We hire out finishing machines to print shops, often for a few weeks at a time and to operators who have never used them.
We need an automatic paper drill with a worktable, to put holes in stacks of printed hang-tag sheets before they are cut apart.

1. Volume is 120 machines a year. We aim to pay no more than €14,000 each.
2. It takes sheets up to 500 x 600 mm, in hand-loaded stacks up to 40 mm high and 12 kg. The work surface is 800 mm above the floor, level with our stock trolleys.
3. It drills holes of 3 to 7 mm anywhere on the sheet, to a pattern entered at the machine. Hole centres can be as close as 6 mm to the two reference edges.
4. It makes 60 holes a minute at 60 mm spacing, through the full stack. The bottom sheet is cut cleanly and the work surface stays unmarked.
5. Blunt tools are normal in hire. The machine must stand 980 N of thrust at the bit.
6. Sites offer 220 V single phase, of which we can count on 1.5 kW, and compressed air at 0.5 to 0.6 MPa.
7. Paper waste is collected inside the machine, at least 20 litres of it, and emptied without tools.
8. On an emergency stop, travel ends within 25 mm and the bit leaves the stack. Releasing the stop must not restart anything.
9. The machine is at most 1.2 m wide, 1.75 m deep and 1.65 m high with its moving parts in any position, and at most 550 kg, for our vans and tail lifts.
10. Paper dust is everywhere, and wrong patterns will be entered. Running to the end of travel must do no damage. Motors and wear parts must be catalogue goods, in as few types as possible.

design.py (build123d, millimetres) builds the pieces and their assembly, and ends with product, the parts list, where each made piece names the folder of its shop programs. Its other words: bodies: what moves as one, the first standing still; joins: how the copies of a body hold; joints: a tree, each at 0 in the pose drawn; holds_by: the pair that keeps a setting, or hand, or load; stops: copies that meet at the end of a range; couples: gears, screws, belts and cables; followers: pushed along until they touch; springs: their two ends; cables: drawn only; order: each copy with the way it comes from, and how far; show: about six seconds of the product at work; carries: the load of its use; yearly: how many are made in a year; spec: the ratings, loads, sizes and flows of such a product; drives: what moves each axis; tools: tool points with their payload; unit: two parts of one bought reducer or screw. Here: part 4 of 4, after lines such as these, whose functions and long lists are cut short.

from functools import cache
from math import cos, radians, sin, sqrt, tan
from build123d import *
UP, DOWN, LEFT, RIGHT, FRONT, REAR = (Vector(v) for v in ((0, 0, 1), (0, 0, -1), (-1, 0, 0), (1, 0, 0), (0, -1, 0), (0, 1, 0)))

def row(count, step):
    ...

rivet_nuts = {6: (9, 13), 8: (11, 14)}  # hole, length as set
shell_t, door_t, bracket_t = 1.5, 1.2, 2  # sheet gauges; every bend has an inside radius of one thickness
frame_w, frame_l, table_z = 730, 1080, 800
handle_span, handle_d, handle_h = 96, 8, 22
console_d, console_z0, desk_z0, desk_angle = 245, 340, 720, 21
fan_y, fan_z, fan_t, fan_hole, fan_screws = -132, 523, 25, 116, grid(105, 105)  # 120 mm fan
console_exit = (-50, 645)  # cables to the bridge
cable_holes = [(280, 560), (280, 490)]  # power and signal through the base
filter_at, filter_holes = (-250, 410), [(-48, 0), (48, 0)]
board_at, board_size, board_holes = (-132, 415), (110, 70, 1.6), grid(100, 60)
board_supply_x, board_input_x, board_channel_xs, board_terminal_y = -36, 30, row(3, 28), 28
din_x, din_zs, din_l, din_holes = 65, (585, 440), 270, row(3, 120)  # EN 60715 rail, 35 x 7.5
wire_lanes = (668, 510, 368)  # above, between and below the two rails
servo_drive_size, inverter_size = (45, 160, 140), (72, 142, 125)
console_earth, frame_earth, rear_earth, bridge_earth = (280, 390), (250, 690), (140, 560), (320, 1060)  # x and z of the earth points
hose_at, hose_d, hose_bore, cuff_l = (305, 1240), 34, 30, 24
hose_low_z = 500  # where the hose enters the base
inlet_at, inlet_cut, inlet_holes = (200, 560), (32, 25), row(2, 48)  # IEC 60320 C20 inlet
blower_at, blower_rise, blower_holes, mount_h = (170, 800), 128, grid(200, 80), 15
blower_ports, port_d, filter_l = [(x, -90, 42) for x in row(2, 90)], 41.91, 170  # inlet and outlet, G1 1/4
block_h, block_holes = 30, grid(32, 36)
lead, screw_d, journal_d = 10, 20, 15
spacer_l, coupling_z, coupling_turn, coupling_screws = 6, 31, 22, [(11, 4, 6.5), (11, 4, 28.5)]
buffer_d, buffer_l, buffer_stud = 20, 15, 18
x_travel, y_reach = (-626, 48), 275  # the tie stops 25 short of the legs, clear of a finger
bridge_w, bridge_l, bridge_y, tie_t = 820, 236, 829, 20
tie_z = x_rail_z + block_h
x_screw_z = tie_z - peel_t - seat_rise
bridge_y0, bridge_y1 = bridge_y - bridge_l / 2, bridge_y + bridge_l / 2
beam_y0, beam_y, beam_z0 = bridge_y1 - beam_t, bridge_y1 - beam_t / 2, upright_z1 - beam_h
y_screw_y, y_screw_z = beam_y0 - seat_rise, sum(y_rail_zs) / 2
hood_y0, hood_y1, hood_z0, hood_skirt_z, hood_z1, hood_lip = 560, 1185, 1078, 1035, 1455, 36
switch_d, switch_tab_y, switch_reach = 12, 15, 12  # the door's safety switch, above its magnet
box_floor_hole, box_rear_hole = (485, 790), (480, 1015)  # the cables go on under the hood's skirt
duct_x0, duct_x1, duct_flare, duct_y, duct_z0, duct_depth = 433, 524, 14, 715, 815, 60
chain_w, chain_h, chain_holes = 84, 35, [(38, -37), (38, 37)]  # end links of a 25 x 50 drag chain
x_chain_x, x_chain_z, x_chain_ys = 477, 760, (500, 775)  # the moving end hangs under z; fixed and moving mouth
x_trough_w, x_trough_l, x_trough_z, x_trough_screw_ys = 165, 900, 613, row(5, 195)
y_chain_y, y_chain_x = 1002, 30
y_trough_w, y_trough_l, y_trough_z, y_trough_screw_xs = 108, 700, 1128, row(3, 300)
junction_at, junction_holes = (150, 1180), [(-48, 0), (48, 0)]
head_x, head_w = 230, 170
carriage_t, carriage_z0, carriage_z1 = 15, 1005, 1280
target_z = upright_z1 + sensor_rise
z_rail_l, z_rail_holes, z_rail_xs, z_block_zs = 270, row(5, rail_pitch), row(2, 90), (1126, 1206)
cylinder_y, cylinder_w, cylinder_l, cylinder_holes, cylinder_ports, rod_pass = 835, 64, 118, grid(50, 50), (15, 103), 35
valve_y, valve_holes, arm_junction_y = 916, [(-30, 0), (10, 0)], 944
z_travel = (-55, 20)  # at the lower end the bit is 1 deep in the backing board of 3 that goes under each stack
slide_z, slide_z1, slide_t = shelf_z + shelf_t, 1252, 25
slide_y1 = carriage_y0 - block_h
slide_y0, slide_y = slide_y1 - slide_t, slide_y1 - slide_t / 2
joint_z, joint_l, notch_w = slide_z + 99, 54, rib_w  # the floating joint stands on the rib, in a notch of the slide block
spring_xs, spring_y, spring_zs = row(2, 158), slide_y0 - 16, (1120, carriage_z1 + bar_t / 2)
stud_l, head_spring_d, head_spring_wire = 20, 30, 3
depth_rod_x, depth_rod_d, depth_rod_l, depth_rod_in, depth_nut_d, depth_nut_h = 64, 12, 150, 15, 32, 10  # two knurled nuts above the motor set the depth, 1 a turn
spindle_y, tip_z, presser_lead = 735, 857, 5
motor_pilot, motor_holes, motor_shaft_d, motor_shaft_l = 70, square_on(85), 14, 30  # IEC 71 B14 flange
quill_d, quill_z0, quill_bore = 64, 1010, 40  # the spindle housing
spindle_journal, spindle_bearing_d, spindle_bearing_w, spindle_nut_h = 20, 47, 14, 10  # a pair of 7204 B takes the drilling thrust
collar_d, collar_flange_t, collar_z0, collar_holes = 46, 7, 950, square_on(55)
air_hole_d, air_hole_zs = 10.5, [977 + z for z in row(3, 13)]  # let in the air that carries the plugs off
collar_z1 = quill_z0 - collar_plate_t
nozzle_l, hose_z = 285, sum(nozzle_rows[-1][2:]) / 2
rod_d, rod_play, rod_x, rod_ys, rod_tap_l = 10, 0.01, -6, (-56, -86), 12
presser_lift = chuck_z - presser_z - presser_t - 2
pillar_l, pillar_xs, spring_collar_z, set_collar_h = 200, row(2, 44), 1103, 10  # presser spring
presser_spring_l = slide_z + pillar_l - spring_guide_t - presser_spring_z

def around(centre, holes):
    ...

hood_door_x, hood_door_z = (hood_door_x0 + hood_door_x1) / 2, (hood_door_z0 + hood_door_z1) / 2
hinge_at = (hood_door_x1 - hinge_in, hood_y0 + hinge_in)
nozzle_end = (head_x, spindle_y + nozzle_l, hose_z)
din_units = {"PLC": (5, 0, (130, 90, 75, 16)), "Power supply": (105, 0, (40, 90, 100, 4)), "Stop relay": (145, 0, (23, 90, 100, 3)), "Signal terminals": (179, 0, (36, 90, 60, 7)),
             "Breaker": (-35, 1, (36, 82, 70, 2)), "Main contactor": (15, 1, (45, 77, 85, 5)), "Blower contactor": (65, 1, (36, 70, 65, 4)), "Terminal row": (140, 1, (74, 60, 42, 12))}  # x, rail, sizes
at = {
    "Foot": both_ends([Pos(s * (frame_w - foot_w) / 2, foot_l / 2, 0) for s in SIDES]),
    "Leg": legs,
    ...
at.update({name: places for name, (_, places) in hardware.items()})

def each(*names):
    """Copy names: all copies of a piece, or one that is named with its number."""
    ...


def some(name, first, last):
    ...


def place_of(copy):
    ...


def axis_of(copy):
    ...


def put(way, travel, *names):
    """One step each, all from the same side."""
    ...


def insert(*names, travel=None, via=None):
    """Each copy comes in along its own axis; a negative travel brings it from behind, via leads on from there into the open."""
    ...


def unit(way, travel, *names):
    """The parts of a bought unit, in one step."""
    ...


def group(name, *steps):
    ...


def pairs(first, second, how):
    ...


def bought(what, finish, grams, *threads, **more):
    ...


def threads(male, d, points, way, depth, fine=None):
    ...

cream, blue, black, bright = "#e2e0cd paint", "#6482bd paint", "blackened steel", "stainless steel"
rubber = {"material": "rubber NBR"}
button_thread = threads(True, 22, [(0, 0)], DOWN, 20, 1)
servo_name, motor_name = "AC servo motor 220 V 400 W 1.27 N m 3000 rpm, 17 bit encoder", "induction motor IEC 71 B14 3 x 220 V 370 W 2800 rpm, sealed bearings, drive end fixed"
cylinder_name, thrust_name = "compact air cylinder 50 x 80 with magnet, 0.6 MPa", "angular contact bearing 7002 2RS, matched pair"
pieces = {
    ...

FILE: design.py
    "Bearing shim": bought("shim ring DIN 988 22 x 32 x 0.5", "steel", 1.7),
    "Housing rivet nut": bought("flush rivet nut M8, steel, knurled", "zinc steel", 5, threads(False, 8, [(0, 0)], DOWN, rivet_nuts[8][1])),
    "Buffer rivet nut": bought("flush rivet nut M6, steel, knurled", "zinc steel", 3.5, threads(False, 6, [(0, 0)], DOWN, rivet_nuts[6][1])),
    "Bearing nut": bought("precision lock nut M15x1", black, 19, threads(False, journal_d, [(0, 0)], UP, 8, 1)),
    "Coupling": bought("clamping disc coupling 32 x 35, bores 12 and 14, 4 N m", "aluminium", 55, threads(False, 3, [(x, -0.5, z) for x, _, z in coupling_screws], FRONT, 10)),
    "Servo": bought(servo_name, "black paint", 1210),
    "Servo shaft": bought(servo_name, "steel", 140),
    "Buffer": bought("polyurethane rubber buffer 20 x 15, 95 Shore A, with steel stud M6 x 18", "black rubber", 12, threads(True, 6, [(0, 0)], DOWN, buffer_stud)),
    "Limit sensor": bought("inductive proximity switch M8, 2 mm, 24 V, normally closed", "nickel", 15, threads(True, 8, [(0, 0)], DOWN, 40, 1)),
    "Door switch": bought("inductive safety switch M12, 4 mm, 24 V, two outputs, with plug", "nickel", 30, threads(True, switch_d, [(0, 0)], DOWN, 45)),
    "X chain end": bought("drag chain 25 x 50, radius 55, 560 long, with both end links", "black plastic", 320),  # each end bears half the chain's mass
    "Y chain end": bought("drag chain 25 x 50, radius 75, 570 long, with both end links", "black plastic", 325),
    "Junction box": bought("sensor junction box, five 4-pole M8 sockets and a trunk cable, 24 V 2 A", "#e0b020 plastic", 70),
    "Air cylinder": bought(cylinder_name, "aluminium", 750, threads(False, 13.16, [(-cylinder_w / 2, 0, z) for z in cylinder_ports], RIGHT, 6.5, 1.337)),
    "Piston rod": bought(cylinder_name, "chrome", 420, threads(True, 16, [(0, 0)], DOWN, 24)),
    "Floating joint": bought("floating joint M16x1.5", black, 260, threads(True, 16, [(0, 0)], DOWN, 18), threads(False, 16, [(0, 0, joint_l)], DOWN, 19)),
    "Flow valve": bought("meter-out flow valve G1/4 for 6 mm tube", "nickel", 30, threads(True, 13.16, [(0, 0)], DOWN, 6, 1.337)),
    "Cylinder switch": bought("magnetic cylinder switch 24 V with groove clamp", "black plastic", 2),
    "Solenoid valve": bought("5/2 solenoid valve 24 V 3 W, spring return, with silencers", "aluminium", 220),
    "Filter regulator": bought("air filter-regulator G1/4 with lockable shut-off and dump valve, gauge and 24 V pressure switch", "dark grey plastic", 520),
    "Head spring": bought("extension spring 3 x 30, free length 140, 1.4 N/mm, initial tension 35 N", "steel", 150, material="spring steel"),
    "Spring stud": bought("shoulder screw ISO 7379 8 x 20 M6", black, 16, threads(True, 6, [(0, 0, -stud_l)], DOWN, 11)),
    "Depth rod": bought("threaded rod M12x1 x 150", black, 120, threads(True, depth_rod_d, [(0, 0)], UP, depth_rod_l)),
    "Depth nut": bought("flat knurled nut M12x1, 32 x 10", black, 52, threads(False, depth_rod_d, [(0, 0)], UP, depth_nut_h)),
    "Spindle motor": bought(motor_name, "#56606a paint", 5500, threads(False, 6, motor_holes, UP, 13)),
    "Motor shaft": bought(motor_name, "steel", 300),
    "Hollow bit": bought("hollow paper drill bit 6 mm, 11 mm shank, hardened", "steel", 13),
    "Spring pillar": bought("hexagon spacer M6 x 200, male and female", "zinc steel", 134, threads(True, 6, [(0, 0)], DOWN, 10), threads(False, 6, [(0, 0, pillar_l)], DOWN, 14)),
    "Rod bush": bought("flanged polymer plain bearing 10 x 12 x 7", "dark grey plastic", 1, material="PA6"),
    "Set collar": bought("set collar DIN 705 A10", "zinc steel", 17, threads(False, 5, [(0, -10, set_collar_h / 2)], REAR, 5)),
    "Short presser rod": bought("stainless shaft 10 h6 x 172, one end tapped M4", bright, 105, threads(False, 4, [(0, 0)], UP, rod_tap_l)),
    "Long presser rod": bought("stainless shaft 10 h6 x 456, one end tapped M4", bright, 280, threads(False, 4, [(0, 0)], UP, rod_tap_l)),
    "Felt ring": bought("felt ring 26 x 38 x 5", "white felt", 1, material="felt"),
    "Fork label": bought("self-adhesive label 120 x 28, fork symbol", "#e0b020 plastic", 1),
    "Warning label": bought("self-adhesive label 120 x 28, fork symbol struck out", "#d8281e plastic", 1),
    "Handle": bought("bow handle 8 x 96, tapped M4", "chrome", 50, threads(False, 4, [(x, 0) for x in row(2, handle_span)], UP, 9)),
    "Flush pull": bought("snap-in flush pull 43 x 101", "chrome", 25, material="ABS"),
    "Pot magnet": bought("pot magnet 20 x 7 with stud M4, 60 N", "nickel", 16, threads(True, 4, [(0, 0)], DOWN, 8)),
    "Hood magnet": bought("ferrite pot magnet 16 x 7 with stud M4, 15 N", "nickel", 9, threads(True, 4, [(0, 0)], DOWN, 8)),
    **{name: bought("open grommet 48 x 40", "black rubber", 4, **rubber) for name in ("Panel grommet", "Console grommet", "Bridge grommet")},
    "Hose grommet": bought("open grommet 48 x 34", "black rubber", 7, **rubber),
    "Hanger grommet": bought("open grommet 40 x 34", "black rubber", 4, **rubber),
    "Hose cuff": bought("hose end 30 with worm-drive hose clip 25 to 40", "black plastic", 25),
    **{name: bought("snap-in hole plug 16", "#e2e0cd plastic", 1, material="PA6") for name in ("Rear plug", "Hood plug")},
    "Blower": bought("side channel blower 220 V 370 W, 80 m3/h, with relief valve at 8 kPa and thermal cut-out", "#56606a paint", 11000, threads(False, port_d, blower_ports, REAR, 18, 2.309)),
    "Suction filter": bought("in-line suction filter G1 1/4 with paper cartridge and clip-on cover", "black paint", 650, threads(True, port_d, [(0, 0)], DOWN, 15, 2.309)),
    "Bin gasket": bought("self-adhesive foam strip 14 x 6, 1.3 m", "black foam", 12, material="foam"),
    "Rubber mount": bought("rubber mount 20 x 15 with two steel studs M6", "black rubber", 14, threads(True, 6, [(0, 0)], DOWN, 12), threads(True, 6, [(0, 0, mount_h)], UP, 12)),
    "Fan": bought("axial fan 120 x 25, 24 V 5 W", "black plastic", 150),
    "Fan guard": bought("wire fan guard 120", "chrome", 40),
    "Touch screen": bought("7 inch touch screen, 24 V 10 W", "#303238 plastic", 560),
    "Screen clamp": bought("panel clamp of the touch screen", "black plastic", 3, threads(False, 4, [(0, 0, -8)], DOWN, 8)),
    "Stop button": bought("emergency stop button 22 mm, two break contacts, 24 V 3 A", "#d8281e plastic", 45, button_thread),
    "Selector switch": bought("selector switch 22 mm, 24 V 3 A", "black plastic", 35, button_thread),
    "Green button": bought("push button 22 mm green, 24 V 3 A", "#58b8a4 plastic", 30, button_thread),
    "Red button": bought("push button 22 mm red, one break and one make contact, 24 V 3 A", "#d8281e plastic", 30, button_thread),
    "Ring nut": bought("ring nut M22x1", "black plastic", 2, threads(False, 22, [(0, 0)], UP, 5, 1)),
    "Jog button": bought("metal push button 12 mm, 24 V 2 A", "chrome", 9, threads(True, 12, [(0, 0)], DOWN, 14, 0.75)),
    "Servo drive": bought("servo drive 220 V 400 W, 2.8 A, 8.4 A peak, with quick-stop input and braking resistor", "#3a3d42 plastic", 900),
    "Inverter": bought("frequency inverter 220 V 400 W, 2.5 A", "#3a3d42 plastic", 950),
    "Mains filter": bought("mains filter 250 V 10 A", "nickel", 250),
    "DIN rail": bought("DIN rail 35 x 7.5 x 270", "zinc steel", 90),
    "PLC": bought("PLC 24 V, 24 inputs, 16 transistor outputs, two pulse axes", "light grey plastic", 450),
    "Power supply": bought("DIN rail power supply 220 V to 24 V 60 W", "light grey plastic", 330),
    "Stop relay": bought("emergency stop relay 24 V, two channels, monitored manual reset, contacts instant and delayed 0.5 s", "#e0b020 plastic", 230),
    "Signal terminals": bought("row of seven three-tier DIN rail terminals 1.5 mm2, 24 V", "light grey plastic", 120),
    "Breaker": bought("two-pole circuit breaker 230 V C10", "white plastic", 220),
    "Main contactor": bought("contactor 18 A with mirror contact, coil 24 V", "dark grey plastic", 370),
    "Blower contactor": bought("contactor 6 A, coil 24 V", "dark grey plastic", 180),
    "Terminal row": bought("row of twelve DIN rail terminals 2.5 mm2, 24 A", "#4a78c0 plastic", 110),
    "Earth bar": bought("earth bar, eight ways", "brass", 60),
    "Toothed washer": bought("toothed lock washer DIN 6797 A 5.3", "zinc steel", 0.2),
    "Mains inlet": bought("mains inlet IEC 60320 C20, 250 V 16 A", "black plastic", 25),
}
pieces["Slide block"]["threads"] = threads(False, 16, [(0, 0, joint_z - slide_z)], DOWN, 22) + threads(False, depth_rod_d, [(depth_rod_x, slide_y - cylinder_y, slide_z1 - slide_z)], DOWN, depth_rod_in + 2)

bodies = {
    "frame": each("Leg"),
    "bridge": each("X block", "X block screw", "Tie", "Nut seat-1", "Seat shim", "X seat screw", "X ball nut", *some("Ball nut screw", 1, 4), "Left upright", "Right upright", "Upright bolt", "Upright dowel",
                   "Beam", "Beam screw", "Beam dowel", *some("Diamond pin", 1, 3), "Y rail", "Y rail screw", "Drive housing-2", "Y housing screw", *some("Thrust outer ring", 3, 4), "Tail outer ring-2", "Servo-2",
                   *some("Servo screw", 5, 8), *some("Buffer", 5, 6), *some("Sensor bracket", 4, 6), *some("Limit sensor", 4, 6), *some("Sensor screw", 7, 12), *some("Sensor nut", 7, 12),
                   "Y trough", "Y trough screw", "X chain end-2", "Y chain end-1", *some("Chain screw", 3, 6), "Junction box-1", *some("Junction screw", 1, 2), "Hood wrapper", "Hood left wall",
                   "Hood right wall", "Hood screw", "Hood plug", "Hinge tab", "Hinge pin", "Hinge washer", "Long magnet tab-5", "Hood magnet", "Magnet nut-13", "Box front", "Box rear", "Box back",
                   "Box screw", "Box lid", "Box lid nut", "Box lid screw", "Bridge grommet", "Cable duct", "Chain bracket", "Duct nut", "Duct screw", "Stay screw", *some("Chain nut", 3, 6),
                   "Bearing shim-2", "Toothed washer-3", "Earth screw-3", "Switch tab", "Door switch", "Switch nut", "Hose hanger", "Hanger nut", "Hanger screw", "Hanger grommet"),
    "carriage": each("Y block", "Y block screw", "Packer", "Carriage plate", "Nut seat-2", "Y seat screw", "Y ball nut", *some("Ball nut screw", 5, 8), "Sensor target", "Target nut",
                     "Z rail", "Z rail screw", "Top bar", "Top bar screw", "Air cylinder", "Cylinder screw", "Flow valve", "Cylinder switch", "Chain arm",
                     "Arm screw", "Solenoid valve", "Valve screw", "Junction box-2", *some("Junction screw", 3, 4), "Y chain end-2", *some("Chain screw", 7, 8), *some("Chain nut", 7, 8), "Arm nut",
                     "Head spring", *some("Spring stud", 3, 4)),
    "slide": each("Slide block", "Z block", "Z block screw", "Floating joint", "Piston rod", "Rod nut", *some("Spring stud", 1, 2), "Motor shelf", "Shelf screw", "Shelf dowel", "Diamond pin-4", "Depth rod", "Depth rod nut",
                  "Depth nut", "Spindle motor", "Motor screw", "Spindle housing", "Spindle outer ring", "Spindle shim", "Collar plate", "Chip collar", "Collar screw", "Felt ring",
                  "Nozzle", "Nozzle insert", "Nozzle screw", "Hose cuff-1", "Rod bush", "Spring pillar", "Spring seat", "Pillar screw", "Spring guide-2", "Presser spring"),
    "spindle": each("Motor shaft", "Coupling-3", *some("Coupling screw", 5, 6), "Chuck sleeve", "Spindle inner ring", "Spindle nut", "Hollow bit", "Bit set screw"),
    "presser": each("Presser foot", "Short presser rod", "Long presser rod", "Foot screw", "Rod link", "Link set screw", "Set collar", "Collar set screw", "Spring guide-1"),
    "X screw": each("X ball screw", *some("Thrust inner ring", 1, 2), "Tail inner ring-1", "Bearing spacer-1", "Bearing nut-1", "Coupling-1", *some("Coupling screw", 1, 2), "Servo shaft-1"),
    "Y screw": each("Y ball screw", *some("Thrust inner ring", 3, 4), "Tail inner ring-2", "Bearing spacer-2", "Bearing nut-2", "Coupling-2", *some("Coupling screw", 3, 4), "Servo shaft-2"),
    "hood door": each("Hood door", "Flush pull"),
}

# The frame is MIG welded; the sheet housings are TIG welded at their corners and dressed; tabs are tack welded.
joins = [
    *pairs("Foot", "Leg", "weld"), *pairs("Leg cap", "Leg", "weld"),
    *pairs("Cross tube", "Leg-1, Leg-3", "weld"), *pairs("Cross tube", "Leg-2, Leg-4", "weld"),
    *pairs("Lower tube", "Leg-1, Leg-2", "weld"), *pairs("Lower tube", "Leg-4, Leg-3", "weld"), *pairs("Fork strip", "Lower tube", "weld"),
    *pairs("Left ledge tube", "Leg-1, Leg-4", "weld"), *pairs("Right ledge tube", "Leg-2, Leg-3", "weld"),
    *pairs("Front plate", "Leg-1, Leg-2, Cross tube-2", "weld"), *pairs("Rear plate", "Leg-3, Leg-4, Cross tube-4", "weld"),
    *pairs("Short magnet tab", "Lower tube-1, Left ledge tube, Lower tube-1, Left ledge tube, Lower tube-2, Right ledge tube, Lower tube-2, Right ledge tube", "weld"),
    *pairs("Long magnet tab", "Console left wall, Console left wall, Console right wall, Console right wall, Hood wrapper", "weld"),
    *pairs("Console wrapper", "Console left wall, Console right wall, Console back", "weld"), *pairs("Console back", "Console left wall, Console right wall", "weld"),
    *pairs("Rear wrapper", "Rear left wall, Rear right wall", "weld"), *pairs("Hood wrapper", "Hood left wall, Hood right wall, Hinge tab, Switch tab", "weld"),
    *pairs("Box front", "Box rear, Box back", "weld"), *pairs("Box rear", "Box back", "weld"), *pairs("Cable duct", "Chain bracket", "weld"), *pairs("Bin body", "Bin end", "weld"),
    *pairs("Bin spigot", "Bin lid", "weld"),
    *pairs("Fork label", "Lower tube", "glue"), *pairs("Warning label", "Cross tube-1, Cross tube-3", "glue"),
    *pairs("Table skin", "Table", "glue"), *pairs("Bin gasket", "Bin lid", "glue"), *pairs("Felt ring", "Chip collar", "glue"),
    *pairs("Bin body", "Floor pan", "rests"), *pairs("Bin gasket", "Bin body", "rests"),
    *pairs("Side door, Console door", "Pot magnet", "magnet"),
    *pairs("Legend nut", "Console wrapper", "press"), *pairs("Regulator nut", "Console right wall", "press"), *pairs("Backplate standoff, Earth nut", "Console back", "press"),
    *pairs("Board standoff", "Backplate", "press"), *pairs("Lid nut, Inlet nut", "Rear wrapper", "press"), *pairs("Box lid nut, Duct nut", "Box rear", "press"),
    *pairs("Upright dowel", "Tie", "press"), *pairs("Beam dowel", "Beam", "press"), *pairs("Shelf dowel", "Motor shelf", "press"),
    *pairs("Diamond pin", "Tie, Beam, Beam, Motor shelf", "press"),  # the punch holds each by its flanks, with the lands square to the line to its round dowel
    *pairs("Backplate nut", "Backplate", "press"), *pairs("Chain nut", "X trough, Chain bracket, Y trough, Chain arm", "press"), *pairs("Arm nut", "Chain arm", "press"),
    *pairs("Hanger nut", "Hood wrapper", "press"),
    *pairs("Earth stud", "Rear wrapper", "press"), *pairs("Hinge pin", "Hinge tab", "press"), *pairs("Rod bush", "Collar plate, Collar plate, Motor shelf", "press"),
    *pairs("Nozzle insert", "Nozzle", "press"),  # pressed in hot, so that the plastic flows into the knurl
    *pairs("Housing rivet nut", "Leg", "crimp"), *pairs("Buffer rivet nut", "Leg", "crimp"),  # set from outside with a rivet nut tool
    *pairs("Tail inner ring", "X ball screw, Y ball screw", "press"),  # on k5 journals; the outer rings float in their seats
    *pairs("Spindle inner ring", "Chuck sleeve", "press"),  # before the housing goes over the outer rings
    *pairs("Coupling", "X ball screw, Y ball screw, Chuck sleeve", "clamp"), *pairs("Coupling", "Servo shaft, Motor shaft", "clamp"), *pairs("Cylinder switch", "Air cylinder", "clamp"),
    *pairs("Hose cuff", "Nozzle, Suction filter, Bin spigot", "clamp"),
    *pairs("Panel grommet", "Front panel, Front panel, Rear panel, Rear panel, Rear panel", "snap"), *pairs("Console grommet", "Console back, Console back, Console right wall", "snap"),
    *pairs("Hose grommet", "Rear lid", "snap"), *pairs("Hanger grommet", "Hose hanger", "snap"), *pairs("Bridge grommet", "Box rear", "snap"),
    *pairs("Rear plug", "Rear wrapper", "snap"), *pairs("Hood plug", "Hood wrapper", "snap"), *pairs("Flush pull", "Hood door", "snap"),
    *[[f"{name}-1", f"DIN rail-{rail + 1}", "snap"] for name, (_, rail, _) in din_units.items()],
]


def drive_end(k, way):
    """Spacer, lock nut, coupling and servo of one screw drive."""
    coupling = group(f"coupling {k}", put(way, 20, f"Coupling-{k}"), insert(*some("Coupling screw", 2 * k - 1, 2 * k)))
    return coupling + put(way, 90, f"Bearing spacer-{k}", f"Bearing nut-{k}", f"@coupling {k}") + unit(way, 60, f"Servo-{k}", f"Servo shaft-{k}") + put(way, 125, *some("Servo screw", 4 * k - 3, 4 * k))


def thrust_set(k, way):
    rings = [s for n in (2 * k, 2 * k - 1) for s in unit(-way, 30, f"Thrust inner ring-{n}", f"Thrust outer ring-{n}")]
    return group(f"thrust set {k}", put(way, 20, f"Drive housing-{k}"), put(-way, 30, f"Bearing shim-{k}"), rings) + put(way, 30, f"@thrust set {k}")


def rail_screws(axis, first, count, blocks, aside):
    """The blocks are slid to the far end for the screws that they cover."""
    clear, covered = some(f"{axis} rail screw", first, first + count // 2 - 1), some(f"{axis} rail screw", first + count // 2, first + count - 1)
    way = axis_of(clear[0])
    return [{"put": clear, "from": way, "travel": 30}, {"put": covered, "from": way, "travel": 30, "aside": {f"{axis} block-{k}": tuple(aside) for k in blocks}}]


def z_rail(k):
    """The blocks are slid up, down and apart for the screws that they cover."""
    blocks, first = some("Z block", 2 * k - 1, 2 * k), 5 * k - 5
    moves = {(1, 2): (30, 30), (4, 5): (-75, -75), (3, 3): (-75, 30)}
    return unit(FRONT, 40, f"Z rail-{k}", *blocks) + [{"put": some("Z rail screw", first + a, first + b), "from": tuple(FRONT), "travel": 30, "aside": {block: (0, 0, z) for block, z in zip(blocks, zs)}}
                                                     for (a, b), zs in moves.items()]


def sensors(first, way, via=None):
    steps = []
    for k in range(first, first + 3):
        steps += insert(f"Sensor bracket-{k}", travel=20) + insert(*some("Sensor screw", 2 * k - 1, 2 * k), travel=60)
        steps += put(way, 25, f"Limit sensor-{k}") + insert(*some("Sensor nut", 2 * k - 1, 2 * k), travel=32, via=via)
    return steps


def magnets(first, last, via=None):
    return insert(*some("Pot magnet", first, last), travel=15) + insert(*some("Magnet nut", first, last), via=via)


def with_nuts(name, way, *nuts):
    """A sheet gets its clinch nuts on the bench."""
    return group(name.lower(), put(way, 20, name), insert(*nuts)) + put(way, 30, f"@{name.lower()}")


def earth_point(k):
    return insert(f"Toothed washer-{k}", f"Earth screw-{k}", travel=12)


order = [
    # Frame
    *put(UP, 20, "Foot"), *put(UP, 50, "Leg"), *put(UP, 20, "Leg cap"),
    *put(FRONT, 80, "Cross tube-1", "Cross tube-2", "Front plate"), *put(REAR, 80, "Cross tube-3", "Cross tube-4", "Rear plate"),
    *put(LEFT, 100, "Lower tube-1", "Left ledge tube"), *put(RIGHT, 100, "Lower tube-2", "Right ledge tube"), *put(DOWN, 20, "Fork strip"),
    *put(LEFT, 40, *some("Short magnet tab", 1, 4)), *put(RIGHT, 40, *some("Short magnet tab", 5, 8)), *magnets(1, 4, RIGHT * 100), *magnets(5, 8, LEFT * 100),
    *insert("Housing rivet nut", "Buffer rivet nut", travel=20), *earth_point(2), *insert("Fork label", "Warning label", travel=20),
    # Base
    {"put": ["Floor pan-1"], "path": [(0, 0, 80), (-750, 0, 0)]}, *put(UP, 40, *some("Tray shim", 13, 18)), *insert("Pan screw", travel=120),
    *put(UP, 20, "Rubber mount"), *insert("Mount nut"), {"put": ["Blower-1"], "path": [(0, 0, 60), (400, 0, 0)]}, *insert("Blower nut"), *insert("Suction filter", "Hose cuff-2", travel=30),
    *put(FRONT, 70, "Front panel"), *put(REAR, 70, "Rear panel"), *put(REAR, 60, *some("Tray shim", 1, 6)), *put(FRONT, 60, *some("Tray shim", 7, 12)),
    *insert(*some("Panel screw", 1, 6), via=REAR * 100), *insert(*some("Panel screw", 7, 12), via=FRONT * 40), *insert("Panel grommet", travel=10),
    # X axis: the rail beams are shimmed level and parallel to the screw's bores, then the nut's seat is shimmed to the screw
    *put(UP, 20, "Rail shim"), *put(UP, 150, "Rail beam"), *insert("Rail beam washer", "Rail beam screw", travel=70),
    *unit(UP, 90, "X rail-1", "X block-1", "X block-2"), *unit(UP, 90, "X rail-2", "X block-3", "X block-4"),
    *rail_screws("X", 1, 16, (1, 2), FRONT * 480), *rail_screws("X", 17, 16, (3, 4), FRONT * 480),
    *insert(*some("Buffer", 1, 4), travel=25), *sensors(1, UP, LEFT * 60),
    *group("tie", put(UP, 20, "Tie"), put(DOWN, 20, "Seat shim", "Nut seat-1"), insert("X seat screw", "Upright dowel"), insert("Diamond pin-1", travel=30)), *put(UP, 100, "@tie"), *insert("X block screw"),
    *thrust_set(1, REAR), *insert("X housing screw"), *unit(FRONT, 1150, "X ball screw", "X ball nut"), *insert(*some("Ball nut screw", 1, 4)),
    *unit(FRONT, 30, "Tail inner ring-1", "Tail outer ring-1"), *put(FRONT, 30, "Tail housing"), *insert("Tail screw"), *drive_end(1, REAR),
    # Table, shimmed parallel to the rails
    *put(UP, 30, "Table shim", "Table"), *insert(*some("Table screw", 1, 4)[::2], via=REAR * 100), *insert(*some("Table screw", 1, 4)[1::2], via=FRONT * 60),
    *put(UP, 20, "Table skin", "Rear stop", "Side stop"), *insert("Stop screw"),
    # Spindle and presser, built on a bench
    *group("collar", put(DOWN, 20, "Chip collar"), put(DOWN, 15, "Felt ring-1"), put(UP, 15, "Felt ring-2")),
    *group("collar plate", put(UP, 20, "Collar plate"), put(UP, 15, "Rod bush-1", "Rod bush-2")),
    *group("nozzle", put(REAR, 20, "Nozzle"), insert("Nozzle insert")),
    *group("quill", put(DOWN, 20, "Chuck sleeve"), put(UP, 125, "@collar"), put(REAR, 30, "@nozzle"), put(UP, 70, "@collar plate"), insert("Nozzle screw"),
           unit(UP, 60, "Spindle inner ring-1", "Spindle outer ring-1"), unit(UP, 50, "Spindle inner ring-2", "Spindle outer ring-2"), put(UP, 35, "Spindle nut", "Spindle shim"),
           put(UP, 65, "Spindle housing"), insert("Collar screw")),
    *group("motor", unit(UP, 20, "Spindle motor", "Motor shaft"), group("coupling 3", put(DOWN, 20, "Coupling-3"), insert(*some("Coupling screw", 5, 6))), put(DOWN, 30, "@coupling 3")),
    *group("shelf", put(DOWN, 20, "Motor shelf"), insert("Shelf dowel"), insert("Diamond pin-4", travel=30), put(UP, 15, "Rod bush-3")),
    *group("presser", put(DOWN, 20, "Presser foot"), put(UP, 20, "Short presser rod", "Long presser rod"), insert("Foot screw"), put(UP, 390, "Rod link"), insert("Link set screw")),
    # Bridge, built on a bench
    *group("carriage", put(FRONT, 20, "Carriage plate"), put(REAR, 20, "Nut seat-2"), insert("Y seat screw", "Target nut", "Sensor target")),
    *group("bridge",
           put(UP, 20, "Beam"), insert("Beam dowel"), insert(*some("Diamond pin", 2, 3), travel=30), unit(FRONT, 40, "Y rail-1", "Y block-1", "Y block-2"), unit(FRONT, 40, "Y rail-2", "Y block-3", "Y block-4"),
           rail_screws("Y", 1, 12, (1, 2), LEFT * 400), rail_screws("Y", 13, 12, (3, 4), LEFT * 400),
           sensors(4, FRONT), put(FRONT, 30, "Packer"), put(FRONT, 70, "@carriage"), insert("Y block screw"),
           group("right upright", put(RIGHT, 20, "Right upright"), thrust_set(2, RIGHT), insert("Y housing screw"), put(LEFT, 25, "Buffer-6")),
           put(RIGHT, 40, "@right upright"), insert(*some("Beam screw", 4, 7)), unit(LEFT, 860, "Y ball screw", "Y ball nut"), insert(*some("Ball nut screw", 5, 8)),
           unit(LEFT, 20, "Tail inner ring-2", "Tail outer ring-2"), group("left upright", put(LEFT, 20, "Left upright"), put(RIGHT, 25, "Buffer-5")),
           put(LEFT, 40, "@left upright"), insert(*some("Beam screw", 1, 3)), drive_end(2, RIGHT),
           z_rail(1), z_rail(2), put(FRONT, 50, "Slide block"), insert("Z block screw"), put(DOWN, 20, "@shelf"), insert("Shelf screw"),
           put(UP, 80, "Floating joint", "Rod nut"), put(UP, 20, "Depth rod nut", "Top bar"), insert("Top bar screw"), put(UP, 80, "Depth rod"), put(UP, 40, "Depth nut-1", "Depth nut-2"),
           unit(UP, 80, "Air cylinder", "Piston rod"), insert("Cylinder screw"), insert("Flow valve", travel=15), put(UP, 110, "Cylinder switch"), put(FRONT, 30, "Head spring"), put(FRONT, 40, "Spring stud"),
           [{"put": ["@motor"], "path": [(0, 0, 55), (0, -150, 0)]}], put(DOWN, 50, "@quill"), insert("Motor screw"), put(DOWN, 30, "Hollow bit"), insert("Bit set screw"),
           put(UP, 20, "Spring pillar"), put(FRONT, 30, "Set collar"), put(DOWN, 330, "@presser"), insert("Collar set screw"),
           put(UP, 210, "Spring guide-1", "Presser spring"), put(UP, 80, "Spring guide-2"), put(UP, 25, "Spring seat"), insert("Pillar screw"),
           put(REAR, 30, "Hose cuff-1"), earth_point(3), with_nuts("Y trough", REAR, *some("Chain nut", 5, 6)), put(REAR, 20, "Junction box-1"),
           insert("Y trough screw"), put(UP, 40, "Y chain end-1"), insert(*some("Chain screw", 5, 6), *some("Junction screw", 1, 2)),
           with_nuts("Chain arm", REAR, "Arm nut", *some("Chain nut", 7, 8)), insert("Arm screw"),
           put(UP, 40, "Solenoid valve", "Junction box-2", "Y chain end-2"), insert("Valve screw", *some("Junction screw", 3, 4), *some("Chain screw", 7, 8))),
    *put(UP, 100, "@bridge"), *insert("Upright bolt"),
    # Side box and cable trough
    *group("side box", put(REAR, 20, "Box rear"), insert("Box lid nut", "Duct nut"), put(UP, 20, "Box back", "Box front"), insert("Bridge grommet", travel=10),
           group("duct", put(FRONT, 20, "Cable duct"), with_nuts("Chain bracket", REAR, *some("Chain nut", 3, 4)), put(DOWN, 20, "X chain end-2"), insert(*some("Chain screw", 3, 4))),
           put(DOWN, 20, "@duct"), insert("Duct screw")),
    *put(RIGHT, 220, "@side box"), *insert("Box screw", "Stay screw"), *put(RIGHT, 30, "Box lid"), *insert("Box lid screw"),
    *with_nuts("X trough", RIGHT, *some("Chain nut", 1, 2)), *insert("X trough screw"), *put(UP, 40, "X chain end-1"), *insert(*some("Chain screw", 1, 2)),
    # Rear housing
    *group("rear housing", put(REAR, 20, "Rear wrapper"), insert("Lid nut", "Inlet nut"), insert("Earth stud", travel=-15), insert("Toothed washer-4", "Earth stud nut", travel=15),
           put(LEFT, 50, "Rear left wall"), put(RIGHT, 50, "Rear right wall"), put(REAR, 35, "Mains inlet"), insert("Inlet screw")),
    *put(REAR, 220, "@rear housing"), *insert("Rear bolt"), *insert("Rear plug", travel=12), *put(UP, 20, "Rear lid"), *insert("Lid screw"), *put(UP, 10, "Hose grommet"),
    # Console
    *group("backplate", put(FRONT, 20, "Backplate"), insert("Board standoff", travel=-15), insert("Backplate nut"), put(FRONT, 20, "DIN rail"), insert("DIN screw"),
           put(FRONT, 20, "Servo drive", "Inverter", "Mains filter", "Earth bar", "Relay board"), insert("Drive screw", "Board screw"), put(FRONT, 20, *din_units)),
    *group("console", put(FRONT, 20, "Console wrapper"), insert("Legend nut"),
           group("console right", put(RIGHT, 20, "Console right wall"), insert("Regulator nut"), put(LEFT, 20, *some("Long magnet tab", 3, 4))),
           group("console left", put(LEFT, 20, "Console left wall"), put(RIGHT, 20, *some("Long magnet tab", 1, 2))),
           put(RIGHT, 60, "@console right"), put(LEFT, 60, "@console left"), put(REAR, 20, "Console back"), insert("Backplate standoff", travel=-15), insert("Earth nut"),
           earth_point(1), magnets(9, 10, RIGHT * 80), magnets(11, 12, LEFT * 80),
           insert("Console grommet", "Legend plate", travel=10), insert("Legend screw"), insert("Stop button", "Selector switch", "Green button", "Red button", "Jog button", "Touch screen", travel=55),
           insert("Ring nut", "Jog nut", travel=55, via=DOWN * 80),
           [{"put": [f"Screen clamp-{k + 1}"], "path": [tuple(Plane(place).y_dir * 6), tuple(Plane(place).z_dir * -35), tuple(DOWN * 100)]} for k, place in enumerate(at["Screen clamp"])],
           insert("Screen screw", via=DOWN * 100), put(RIGHT, 20, "Fan"), put(LEFT, 20, "Fan guard"), insert("Fan screw", "Fan nut"), put(RIGHT, 20, "Filter regulator"), insert("Regulator screw")),
    *put(FRONT, 40, "@console"), *insert(*some("Console bolt", 1, 2), via=RIGHT * 60), *insert(*some("Console bolt", 3, 4), via=LEFT * 60),
    *put(FRONT, 260, "@backplate"), *insert("Backplate screw"),
    # Hood, bin and doors
    *group("hood door", put(FRONT, 20, "Hood door"), put(FRONT, 25, "Flush pull")),
    *group("hood", put(UP, 20, "Hood wrapper"), insert("Hanger nut"), put(REAR, 20, "Hinge tab", "Long magnet tab-5", "Switch tab"), put(LEFT, 40, "Hood left wall"), put(RIGHT, 40, "Hood right wall"),
           insert("Hood magnet", "Magnet nut-13", travel=15), put(REAR, 25, "Door switch"), insert("Switch nut", travel=55), put(FRONT, 40, "@hood door"), put(REAR, 30, "Hinge washer"), insert("Hinge pin")),
    *put(UP, 400, "@hood"), *insert("Hood screw"), *put(UP, 12, "Hood plug"), *put(DOWN, 20, "Hose hanger"), *insert("Hanger screw"), *put(FRONT, 10, "Hanger grommet"),
    *group("bin", put(UP, 20, "Bin body"), put(LEFT, 20, "Bin end-1"), put(RIGHT, 20, "Bin end-2"), insert(*some("Handle", 7, 8), travel=20), insert(*some("Handle screw", 13, 16)),
           group("bin lid", put(UP, 20, "Bin lid"), put(UP, 20, "Bin spigot", "Handle-9"), insert(*some("Handle screw", 17, 18), travel=30), put(DOWN, 30, "Bin gasket")), put(UP, 30, "@bin lid")),
    {"put": ["@bin"], "path": [(0, 0, 70), (-450, 0, 0)]}, *put(UP, 30, *some("Hose cuff", 3, 4)),
    *[step for k, (door, way) in enumerate((("Side door-1", LEFT), ("Side door-2", RIGHT), ("Console door-1", FRONT)))
      for step in group(f"door {k + 1}", put(way, 20, door, *some("Handle", 2 * k + 1, 2 * k + 2)), insert(*some("Handle screw", 4 * k + 1, 4 * k + 4))) + put(way, 30, f"@door {k + 1}")],
]


def cable(d, finish, *runs):
    """Each run is a body and the corners of the way on it; between two runs the cable hangs free."""
    through = []
    for body, corners in runs:
        points = [Vector(p) for p, before in zip(corners, [None, *corners]) if before is None or (Vector(p) - Vector(before)).length > 1]
        straights = [b - a for a, b in zip(points, points[1:])]
        marks = [(points[0], straights[0])]
        for corner, a, b in zip(points[1:], straights, straights[1:]):
            cut = min(3.3 * d * tan(radians(a.get_angle(b)) / 2), (corner - marks[-1][0]).length, b.length)
            marks += [(corner - a.normalized() * cut, a), (corner + b.normalized() * cut, b)]
        marks.append((points[-1], straights[-1]))
        through += [[body, tuple(round(v, 1) for v in p), tuple(round(v, 3) for v in way.normalized())]
                    for (p, way), before in zip(marks, [None, *marks]) if before is None or (p - before[0]).length > 0.5]
    return {"d": d, "finish": finish, "through": through}


def point_on(copy, *local):
    return tuple((place_of(copy) * Pos(*local)).position)


def rail_port(name, side, dx, y):
    """From a terminal on top of (1) or under (-1) a unit on the DIN rails, into the lane beside it."""
    x, rail, (_, h, _, _) = din_units[name]
    return [(x + dx, y, din_zs[rail] + side * h / 2), (x + dx, y, wire_lanes[rail + (side < 0)])]


def drive_port(copy, dx, z, y):
    x, face, _ = point_on(copy, dx, 0, (inverter_size if copy == "Inverter-1" else servo_drive_size)[2])
    return [(x, face, z), (x, y, z)]


def desk_port(copy, depth):
    """From the back of a control, down into the upper lane."""
    x, y, z = point_on(copy, 0, 0, -depth)
    return [(x, y, z), (x, y + (z - wire_lanes[0]) * tan(radians(desk_angle)), wire_lanes[0])]


def board_port(dx, side, y):
    x, face, z = point_on("Relay board-1", dx, side * board_terminal_y, board_size[2] + 10)
    return [(x, face, z), (x, y, z)]


def linked(a, b):
    """Two ports, joined across the console at the first one's height and depth."""
    return a + [(b[-1][0], a[-1][1], a[-1][2])] + b[::-1]


def wire(d, finish, a, b):
    return cable(d, finish, ("frame", linked(a, b)))


def ring(k, count, radius=11):
    """Where one cable of a bundle lies in a grommet."""
    return radius * cos(radians(360 * k / count)), radius * sin(radians(360 * k / count))


def through_base(port, hole, k, count, *way):
    """Out of the console's back and along the right side of the base."""
    x, z = around(cable_holes[hole], [ring(k, count)])[0]
    return port + [(x, port[-1][1], port[-1][2]), (x, -45, z), (x, way[0][1], z), *way]


def to_bridge(k, port, *way):
    """Out of the console's side, through the X drag chain, round the duct and up into the side box."""
    (a, b), flat, mid = ring(k, 7), 7.4 * (k - 3), chain_h / 2
    x, (y, z), fixed, moving = x_chain_x + flat, around(console_exit, [(a, b)])[0], x_trough_z + bracket_t + mid, x_chain_z - mid
    out = port + [(270, port[-1][1], port[-1][2]), (320, y, z)] if port[0][0] < frame_w / 2 else port
    gap, loop = (bridge_w / 2 + duct_x0) / 2, duct_x0 + 7 + flat
    return [("frame", out + [(x, out[-1][1], out[-1][2]), (x, 200, fixed), (x, x_chain_ys[0], fixed)]),
            ("bridge", [(x, x_chain_ys[1], moving), (x, duct_y - 30, moving), (loop, duct_y - 30, 810), (loop, duct_y - 30, 850 + flat), (gap, duct_y - 30, 875 + flat), (gap, box_floor_hole[1] + b, 875 + flat),
                        (box_floor_hole[0] + a, box_floor_hole[1] + b, 905), (box_floor_hole[0] + a, box_floor_hole[1] + b, box_rear_hole[1] - b), *way])]


def to_hood(k, height):
    """Out of the side box's rear, under the hood's skirt and up inside it, so that the hood lifts off with all cables in place."""
    (a, b), (x, z), inside = ring(k, 7), box_rear_hole, bridge_w / 2 - 25
    return [(x + a, y_chain_y + a, z - b), (inside - b, y_chain_y + a, z - b), (inside - b, y_chain_y + a, height)]


def to_carriage(k, port, *way):
    """On through the Y drag chain."""
    y, fixed, moving = y_chain_y + 12 * (k - 3), y_trough_z + bracket_t + chain_h / 2, carriage_z1 + chain_h / 2
    return to_bridge(k, port, *to_hood(k, fixed), (y_chain_x + 90, y, fixed), (y_chain_x, y, fixed)) + [("carriage", [(head_x, y, moving), (head_x + 70, y, moving), *way])]


def drag_chain(axis, fixed, moving):
    """The run between a chain's two end links."""
    ends = [[point_on(f"{axis} chain end-{k}", x, 0, chain_h / 2) for x in (0, -2)] for k in (1, 2)]
    return cable(chain_h, "black plastic", (fixed, ends[0]), (moving, ends[1][::-1]))


def sensor_tail(k, length):
    return [point_on(f"Limit sensor-{k}", 0, 0, -45), point_on(f"Limit sensor-{k}", 0, 0, -45 - length)]


def socket(k, number, length):
    return [point_on(f"Junction box-{k}", row(5, 16)[number], 0, z) for z in (19, 19 + length)]


power, signal, low, earth, air = "black rubber", "#2c2c2e plastic", "blue plastic", "#9ab82c plastic", "black plastic"
top_lane, mid_lane, _ = wire_lanes
x_plugs = [point_on("Servo-1", *p) for p in ((-10, 36, 63), (-9, 35, 96))]
y_plugs = [point_on("Servo-2", *p) for p in ((-10, 36, 63), (-9, 35, 96))]
gland = point_on("Spindle motor-1", -80, 0, 119)
blower_box = point_on("Blower-1", 0, -60, blower_rise + 70)
bin_inlet, bin_outlet, filter_inlet = (point_on(f"Hose cuff-{k}", 0, 0, 0) for k in (3, 4, 2))
door_plug = point_on("Door switch-1", 0, 0, -60)
air_outlet, pressure_switch = point_on("Filter regulator-1", 38, -34, 24), point_on("Filter regulator-1", 34, -52, 24)
valve_inlet, valve_coil = point_on("Solenoid valve-1", 40, 0, 15), point_on("Solenoid valve-1", -59, 0, 46)
filter_ends = [[point_on("Mains filter-1", x, 26, 20), (filter_at[0] + x, -32, 460)] for x in (-25, 25)]

# 220 V, 7 A (1.5 kW), from the C20 inlet through the C10 breaker and the filter to the main contactor; 3 x 1.5 mm2.
#   The contactor feeds the two servo drives, the inverter and the blower contactor; the 24 V supply is tapped ahead of it, by the terminal row.
#   X and Y servo (2.8 A, 8.4 A peak): a servo drive each, with a 4 x 0.75 mm2 power cable and a screened encoder cable.
#   Spindle motor (1.8 A): the inverter, 4 x 0.75 mm2. Blower (2.7 A): the blower contactor, 3 x 1 mm2.
#   The inlet's earth pin is wired to the earth bar, 1.5 mm2.
#   Console, frame, rear housing and bridge each have an earth wire to a screw or stud of their own, on bare metal. All live terminals are finger-safe (IP2X).
# 24 V, 2.5 A, from the DIN supply: PLC, touch screen, fan, signal terminals, stop relay and, through its instant contacts, the relay board.
#   Each junction box has a trunk cable of its own to the signal terminals: 7 cores from the bridge (three Y sensors, both channels of the door switch),
#   5 cores from the carriage (two cylinder switches, the valve).
#   PLC inputs: buttons, selector, pressure switch, the stop relay's state, three X sensors, and from the signal terminals three Y sensors and two cylinder switches.
#   PLC outputs: step and direction to the servo drives; by the relay board the solenoid valve (a transistor), the inverter's run input and the blower contactor.
#   The stop button, or the hood door's switch in series with it, opens the stop relay. Its instant contacts drop the valve, so that the head rises, and the run input,
#   open both servo drives' quick-stop inputs, and tell the PLC, which clears its outputs. The servos brake the bridge and the carriage in 15 mm; after 0.5 s the
#   delayed contacts drop the main contactor. Both axes are level, so neither needs a holding brake.
#   Releasing the stop button or shutting the door starts nothing: the relay is reset by the red button's make contact, in series with the main contactor's
#   mirror contact, and the PLC then waits for the green button.
# Air, 0.5 to 0.6 MPa: shut-off valve, filter-regulator, 8 mm tube, 5/2 valve, two 6 mm tubes with flow valves, cylinder.
# Chips: up the bit and the sleeve, out of its port into the collar, where 12 l/s of air enters; at 17 m/s through nozzle and hose into the bin, where they drop.
#   The air goes on through the suction filter to the blower, which draws 5 kPa.
# Every cable has two cores or more, but for the earth wires.
cables = [
    cable(7, power, ("frame", through_base(rail_port("Breaker", 1, 0, -60), 0, 0, 4, (cable_holes[0][0], 1150, inlet_at[1]), (inlet_at[0], 1150, inlet_at[1]), point_on("Mains inlet-1", 0, 0, -24)))),
    cable(6, power, ("frame", rail_port("Breaker", -1, 0, -60) + [(-315, -60, wire_lanes[2]), (-315, -32, 460)] + filter_ends[0][::-1])),
    cable(6, power, ("frame", filter_ends[1] + [(-90, -60, 460), (-70, -70, wire_lanes[2])] + rail_port("Main contactor", -1, -12, -70)[::-1])),
    wire(6, power, rail_port("Power supply", -1, -8, -40), rail_port("Terminal row", 1, 16, -40)),
    wire(6, power, rail_port("Main contactor", -1, 0, -40), rail_port("Terminal row", -1, 20, -40)),
    wire(6, power, drive_port("Servo drive-1", -12, mid_lane, -200), rail_port("Main contactor", 1, -16, -78)),
    wire(6, power, drive_port("Servo drive-2", -12, mid_lane, -190), rail_port("Main contactor", 1, -8, -78)),
    wire(6, power, drive_port("Inverter-1", -12, mid_lane, -180), rail_port("Main contactor", 1, 0, -78)),

    wire(6, power, rail_port("Main contactor", 1, 12, -50), rail_port("Blower contactor", 1, 8, -50)),
    cable(3, earth, ("frame", through_base([point_on("Earth bar-1", -4.5, 0, z) for z in (13, 110)], 0, 1, 8, (cable_holes[0][0] + 8, 1140, inlet_at[1] + 8),
                                           *[point_on("Mains inlet-1", 0, 8, z) for z in (-170, -24)]))),
    cable(3, earth, ("frame", [point_on("Earth bar-1", 31.5, 0, 13), point_on("Earth bar-1", 31.5, 0, 26), (din_units["Terminal row"][0] - 18.5, -38, 410)])),
    cable(3, earth, ("frame", [point_on("Earth bar-1", 22.5, 0, z) for z in (13, 38)] + [point_on("Earth screw-1", 0, 0, z) for z in (48, 2.7)])),
    cable(3, earth, ("frame", through_base([point_on("Earth bar-1", 13.5, 0, z) for z in (13, 70)], 0, 3, 4, *[point_on("Earth screw-2", 0, 0, z) for z in (80, 2.7)]))),
    cable(3, earth, ("frame", [point_on("Mains inlet-1", 0, 8, z) for z in (-24, -45)] + [point_on("Earth stud-1", 0, 0, z) for z in (45, 10)])),
    cable(3, earth, *to_bridge(5, [point_on("Earth bar-1", 4.5, 0, z) for z in (13, 100)], *to_hood(5, bridge_earth[1]), *[point_on("Earth screw-3", 0, 0, z) for z in (50, 2.7)])),
    cable(7, power, ("frame", through_base(rail_port("Blower contactor", -1, 0, -58), 0, 1, 4, (cable_holes[0][0], 660, blower_box[2]), (blower_box[0], 660, blower_box[2]), blower_box))),
    cable(7, power, ("frame", through_base(drive_port("Servo drive-1", -12, 560, -210), 0, 2, 4, (cable_holes[0][0], 1110, 550), (100, 1110, 600), (100, x_plugs[0][1], 600), (100, *x_plugs[0][1:]), x_plugs[0]))),
    cable(6, signal, ("frame", through_base(drive_port("Servo drive-1", 12, 530, -210), 1, 0, 4, (cable_holes[1][0] + 11, 1110, 490), (115, 1110, 580), (115, x_plugs[1][1], 580), (115, *x_plugs[1][1:]), x_plugs[1]))),
    *[cable(4, signal, ("frame", through_base(rail_port("PLC", -1, 30 + 8 * k, -70 + 4 * k), 1, k, 4, sensor_tail(k, 160)[1], sensor_tail(k, 160)[0]))) for k in (1, 2, 3)],
    cable(7, power, *to_bridge(0, drive_port("Servo drive-2", -12, 585, -220), (y_plugs[0][0], 820, y_plugs[0][2]), y_plugs[0])),
    cable(6, signal, *to_bridge(1, drive_port("Servo drive-2", 12, 575, -200), (y_plugs[1][0], 830, y_plugs[1][2]), y_plugs[1])),
    cable(7, power, *to_carriage(2, drive_port("Inverter-1", -12, 590, -180), (head_x + 70, y_chain_y - 12, 1370), (gland[0], 960, 1370), (gland[0], 820, 1370)),
          ("slide", [(*gland[:2], gland[2] + 15), gland])),
    cable(7, signal, *to_bridge(6, rail_port("Signal terminals", 1, 13, -50), *to_hood(6, junction_at[1]), (300, bridge_y1 + 10, junction_at[1]), point_on("Junction box-1", -42, 0, 9))),
    cable(8, air, *to_carriage(4, [air_outlet, (air_outlet[0], 20, air_outlet[2]), (air_outlet[0], 20, x_trough_z + 25)], (head_x + 90, valve_y, valve_inlet[2]), valve_inlet)),
    cable(6, signal, *to_carriage(3, rail_port("Signal terminals", 1, 5, -44), (head_x + 70, arm_junction_y, carriage_z1 + 9), point_on("Junction box-2", 42, 0, 9))),
    cable(4, signal, ("bridge", [door_plug, Vector(door_plug) + (0, 20, 0), (door_plug[0], door_plug[1] + 50, hood_z1 - 6), (door_plug[0], 1100, hood_z1 - 6), (door_plug[0], 1100, junction_at[1])] + socket(1, 0, 100)[::-1])),
    *[cable(4, signal, ("bridge", sensor_tail(k, 14 + 2 * k) + [(socket(1, n, 0)[0][0], bridge_y1 + 18, target_z - 12), (socket(1, n, 0)[0][0], bridge_y1 + 40, target_z - 12)] + socket(1, n, 21)[::-1]))
      for k, n in ((4, 4), (5, 2), (6, 1))],
    cable(4, signal, ("carriage", socket(2, 0, 48) + [(*valve_coil[:2], carriage_z1 + 67), valve_coil])),
    *[cable(4, signal, ("carriage", socket(2, k, rise) + [point_on(f"Cylinder switch-{k}", x, 0, 12) for x in (-26, -6)])) for k, rise in ((1, 100), (2, 75))],
    *[cable(6, air, ("carriage", [point_on("Solenoid valve-1", x, 0, z) for z in (44, rise)] + [point_on(f"Flow valve-{k}", *p) for p in (*bend, (22, 0, 12))]))
      for k, x, rise, bend in ((1, -18, 85, [(50, -50, 12), (50, 0, 12)]), (2, -2, 123, [(81, 0, 12)]))],
    wire(4, low, rail_port("Power supply", 1, -14, -30), rail_port("PLC", 1, 45, -30)),
    wire(4, low, rail_port("Power supply", 1, 14, -36), rail_port("Stop relay", 1, 0, -36)),
    wire(4, low, desk_port("Touch screen-1", 38), rail_port("Power supply", 1, 6, -90)),
    wire(4, signal, [point_on("Touch screen-1", -30, -10, z) for z in (-38, -80)], rail_port("PLC", 1, 35, -70)),
    wire(4, low, [point_on("Fan-1", -30, 60, 15), (point_on("Fan-1", -30, 60, 15)[0], fan_y - 30, top_lane)], rail_port("Power supply", 1, -6, -96)),
    wire(4, low, desk_port("Stop button-1", 48), rail_port("Stop relay", 1, 0, -80)),
    wire(4, low, rail_port("Stop relay", -1, 0, -82), rail_port("Main contactor", 1, 18, -82)),
    wire(4, low, desk_port("Red button-1", 48), rail_port("Stop relay", 1, -7, -88)),  # reset
    wire(4, low, rail_port("Stop relay", 1, 7, -64), rail_port("PLC", 1, 27, -64)),
    wire(4, low, rail_port("Stop relay", 1, 7, -28), rail_port("Signal terminals", 1, -13, -28)),  # door switch
    *[wire(4, low, drive_port(f"Servo drive-{k}", 12, 516, -232 + 8 * k), rail_port("Stop relay", -1, -7, -76 + 12 * k)) for k in (1, 2)],  # quick stop
    wire(4, low, rail_port("Power supply", -1, 10, -56), rail_port("Signal terminals", -1, 13, -56)),
    wire(6, signal, rail_port("Signal terminals", -1, 4, -48), rail_port("PLC", -1, 20, -48)),
    *[wire(4, low, desk_port(copy, 48 if k < 3 else 22), rail_port("PLC", 1, 9 * k - 58, -50)) for k, copy in enumerate(each("Selector switch", "Green button", "Red button", "Jog button"))],
    cable(4, signal, ("frame", rail_port("PLC", 1, 60, -40) + [(300, -40, top_lane), (330, *console_exit), (pressure_switch[0] + 10, *console_exit), (pressure_switch[0] + 10, -15, pressure_switch[2]), pressure_switch])),
    *[wire(5, signal, drive_port(f"Servo drive-{k}", 12, 500, -180 + 8 * k), rail_port("PLC", -1, 10 * k - 65, -70)) for k in (1, 2)],
    wire(4, low, board_port(board_supply_x, 1, -116), rail_port("Stop relay", -1, 6, -96)),
    wire(4, signal, board_port(board_input_x - 8, 1, -66), rail_port("PLC", -1, -62, -40)),
    cable(4, low, ("frame", board_port(board_channel_xs[1] - 4, -1, -165) + drive_port("Inverter-1", 12, 520, -165)[::-1])),
    wire(4, low, board_port(board_channel_xs[2] - 4, -1, -75), rail_port("Blower contactor", -1, -12, -45)),
    cable(4, low, ("frame", board_port(board_channel_xs[0] - 4, -1, -125) + [(-80, -125, mid_lane)] + rail_port("Signal terminals", -1, -10, -58)[::-1])),  # valve
    # Each drag chain is drawn as its end links and a smooth run between them
    drag_chain("X", "frame", "bridge"), drag_chain("Y", "bridge", "carriage"),
    # The suction hose is a corrugated stretch hose, 6 to 1, of which neither span needs more than 4; it is drawn smooth
    cable(hose_d, power, ("slide", [nozzle_end, Vector(nozzle_end) + (0, 10, 0)]), ("bridge", [point_on("Hanger grommet-1", 0, 0, z) for z in (4, -4)]),
          ("frame", [(*hose_at, table_z), (*hose_at, hose_low_z), (bin_inlet[0], hose_at[1], hose_low_z), (*bin_inlet[:2], hose_low_z), bin_inlet])),
    cable(hose_d, power, ("frame", [bin_outlet, (*bin_outlet[:2], hose_low_z), (filter_inlet[0], 420, hose_low_z), (filter_inlet[0], 420, filter_inlet[2]), filter_inlet])),
]

screw_force = 1.27 * 2 * 3.14 * 0.9 / (lead / 1000)
piston_area = 3.14 * 25 ** 2
show_holes = [(-60, -20), (-60, -200), (-300, -350), (-520, -480)]

product = {
    "name": "Gantry hang-tag drill",
    "yearly": 120,
    "pieces": pieces,
    "bodies": bodies,
    "joins": joins,
    "joints": [
        {"name": "X", "type": "slide", "on": "frame", "moves": "bridge", "at": (0, bridge_y, tie_z), "axis": (0, 1, 0), "range": x_travel},
        {"name": "Y", "type": "slide", "on": "bridge", "moves": "carriage", "at": (head_x, beam_y0 - block_h, y_screw_z), "axis": (1, 0, 0), "range": (-y_reach - head_x, y_reach - head_x)},
        {"name": "Z", "type": "slide", "on": "carriage", "moves": "slide", "at": (head_x, slide_y1, sum(z_block_zs) / 2), "axis": (0, 0, 1), "range": z_travel},
        {"name": "spindle", "type": "hinge", "on": "slide", "moves": "spindle", "at": (head_x, spindle_y, quill_z0 + spindle_bearing_w), "axis": (0, 0, 1)},
        {"name": "presser", "type": "slide", "on": "slide", "moves": "presser", "at": (head_x + rod_x, spindle_y + rod_ys[1], collar_z1), "axis": (0, 0, 1), "range": (0, presser_lift)},
        {"name": "X screw", "type": "hinge", "on": "frame", "moves": "X screw", "at": (0, frame_l, x_screw_z), "axis": (0, 1, 0)},
        {"name": "Y screw", "type": "hinge", "on": "bridge", "moves": "Y screw", "at": (bridge_w / 2, y_screw_y, y_screw_z), "axis": (1, 0, 0)},
        {"name": "hood door", "type": "hinge", "on": "bridge", "moves": "hood door", "at": (*hinge_at, hood_door_z), "axis": (0, 0, 1), "range": (0, 95), "holds_by": ["Hood magnet-1", "Hood door-1"]},
    ],
    "stops": [{"joint": "Z", "at": z_travel[0], "between": ["Depth nut-1", "Top bar-1"]}, {"joint": "Z", "at": z_travel[1], "between": ["Piston rod-1", "Air cylinder-1"]},
              {"joint": "presser", "at": 0, "between": ["Set collar-1", "Rod bush-2"]}, {"joint": "presser", "at": presser_lift, "between": ["Short presser rod-1", "Motor shelf-1"]}],
    "couples": [{"follows": "X screw", "drive": "X", "ratio": -360 / lead, "between": ["X ball screw-1", "X ball nut-1"], "unit": True},
                {"follows": "Y screw", "drive": "Y", "ratio": -360 / lead, "between": ["Y ball screw-1", "Y ball nut-1"], "unit": True}],
    "followers": [{"joint": "presser", "between": ["Presser foot-1", "Table skin-1"], "toward": -1}],  # at work it lands on the paper
    "springs": [*[{"copy": f"Head spring-{k + 1}", "from": ["slide", (head_x + x, spring_y, spring_zs[0])], "to": ["carriage", (head_x + x, spring_y, spring_zs[1])]} for k, x in enumerate(spring_xs)],
                {"copy": "Presser spring-1", "from": ["presser", point_on("Presser spring-1", 0, 0, 0)], "to": ["slide", point_on("Presser spring-1", 0, 0, presser_spring_l)]}],
    "drives": [
        {"joint": "X", "by": ["Servo-1", "Servo shaft-1"], "rated": round(screw_force), "peak": round(3 * screw_force), "speed": 500},
        {"joint": "Y", "by": ["Servo-2", "Servo shaft-2"], "rated": round(screw_force), "peak": round(3 * screw_force), "speed": 500},
        {"joint": "Z", "by": ["Air cylinder-1", "Piston rod-1"], "rated": round(0.5 * piston_area), "peak": round(0.6 * piston_area), "speed": 250},
        {"joint": "spindle", "by": ["Spindle motor-1", "Motor shaft-1"], "rated": 1.26, "peak": 2.5, "speed": 2800 * 6},
    ],
    "tools": [{"on": "Hollow bit-1", "at": (head_x, spindle_y, tip_z), "payload_kg": 12}],  # the head carries only its bit: this is the rated stack, which lies on the table
    "carries": [{"on": ["Table skin-1"], "newtons": 1300}],  # the stack and the cylinder's full thrust
    "cables": cables,
    "order": order,
    "show": [{"move": {"Z": z_travel[1], "spindle": 360}, "seconds": 0.3},
             *[step for k, (x, y) in enumerate(show_holes) for step in ({"move": {"X": x, "Y": y, "spindle": 1440 * k + 720}, "seconds": 0.6},
                                                                        {"move": {"Z": z_travel[0], "spindle": 1440 * k + 1440}, "seconds": 0.4},
                                                                        {"move": {"Z": z_travel[1], "spindle": 1440 * k + 1800}, "seconds": 0.3})],
             {"move": {"X": 0, "Y": 0, "Z": 0}, "seconds": 1.2}],
    "spec": {"grams": 485000, "size": [1075, 1585, 1456], "volts": 220, "watts": 1500,
             "loads": [{"on": "Hollow bit-1", "newtons": round(0.5 * piston_area), "way": tuple(UP), "at": (head_x, spindle_y, tip_z)}],
             "flows": [{"of": "air", "bar": 0.05, "in": (head_x + collar_d / 2 - 2, spindle_y, air_hole_zs[1]), "out": (head_x, nozzle_end[1] - 2, hose_z), "bore": 10},
                       {"of": "air", "bar": 0.05, "in": (head_x, spindle_y, tip_z + 2), "out": (head_x, nozzle_end[1] - 2, hose_z), "bore": 4.5}]},  # the second is the plugs' way
}
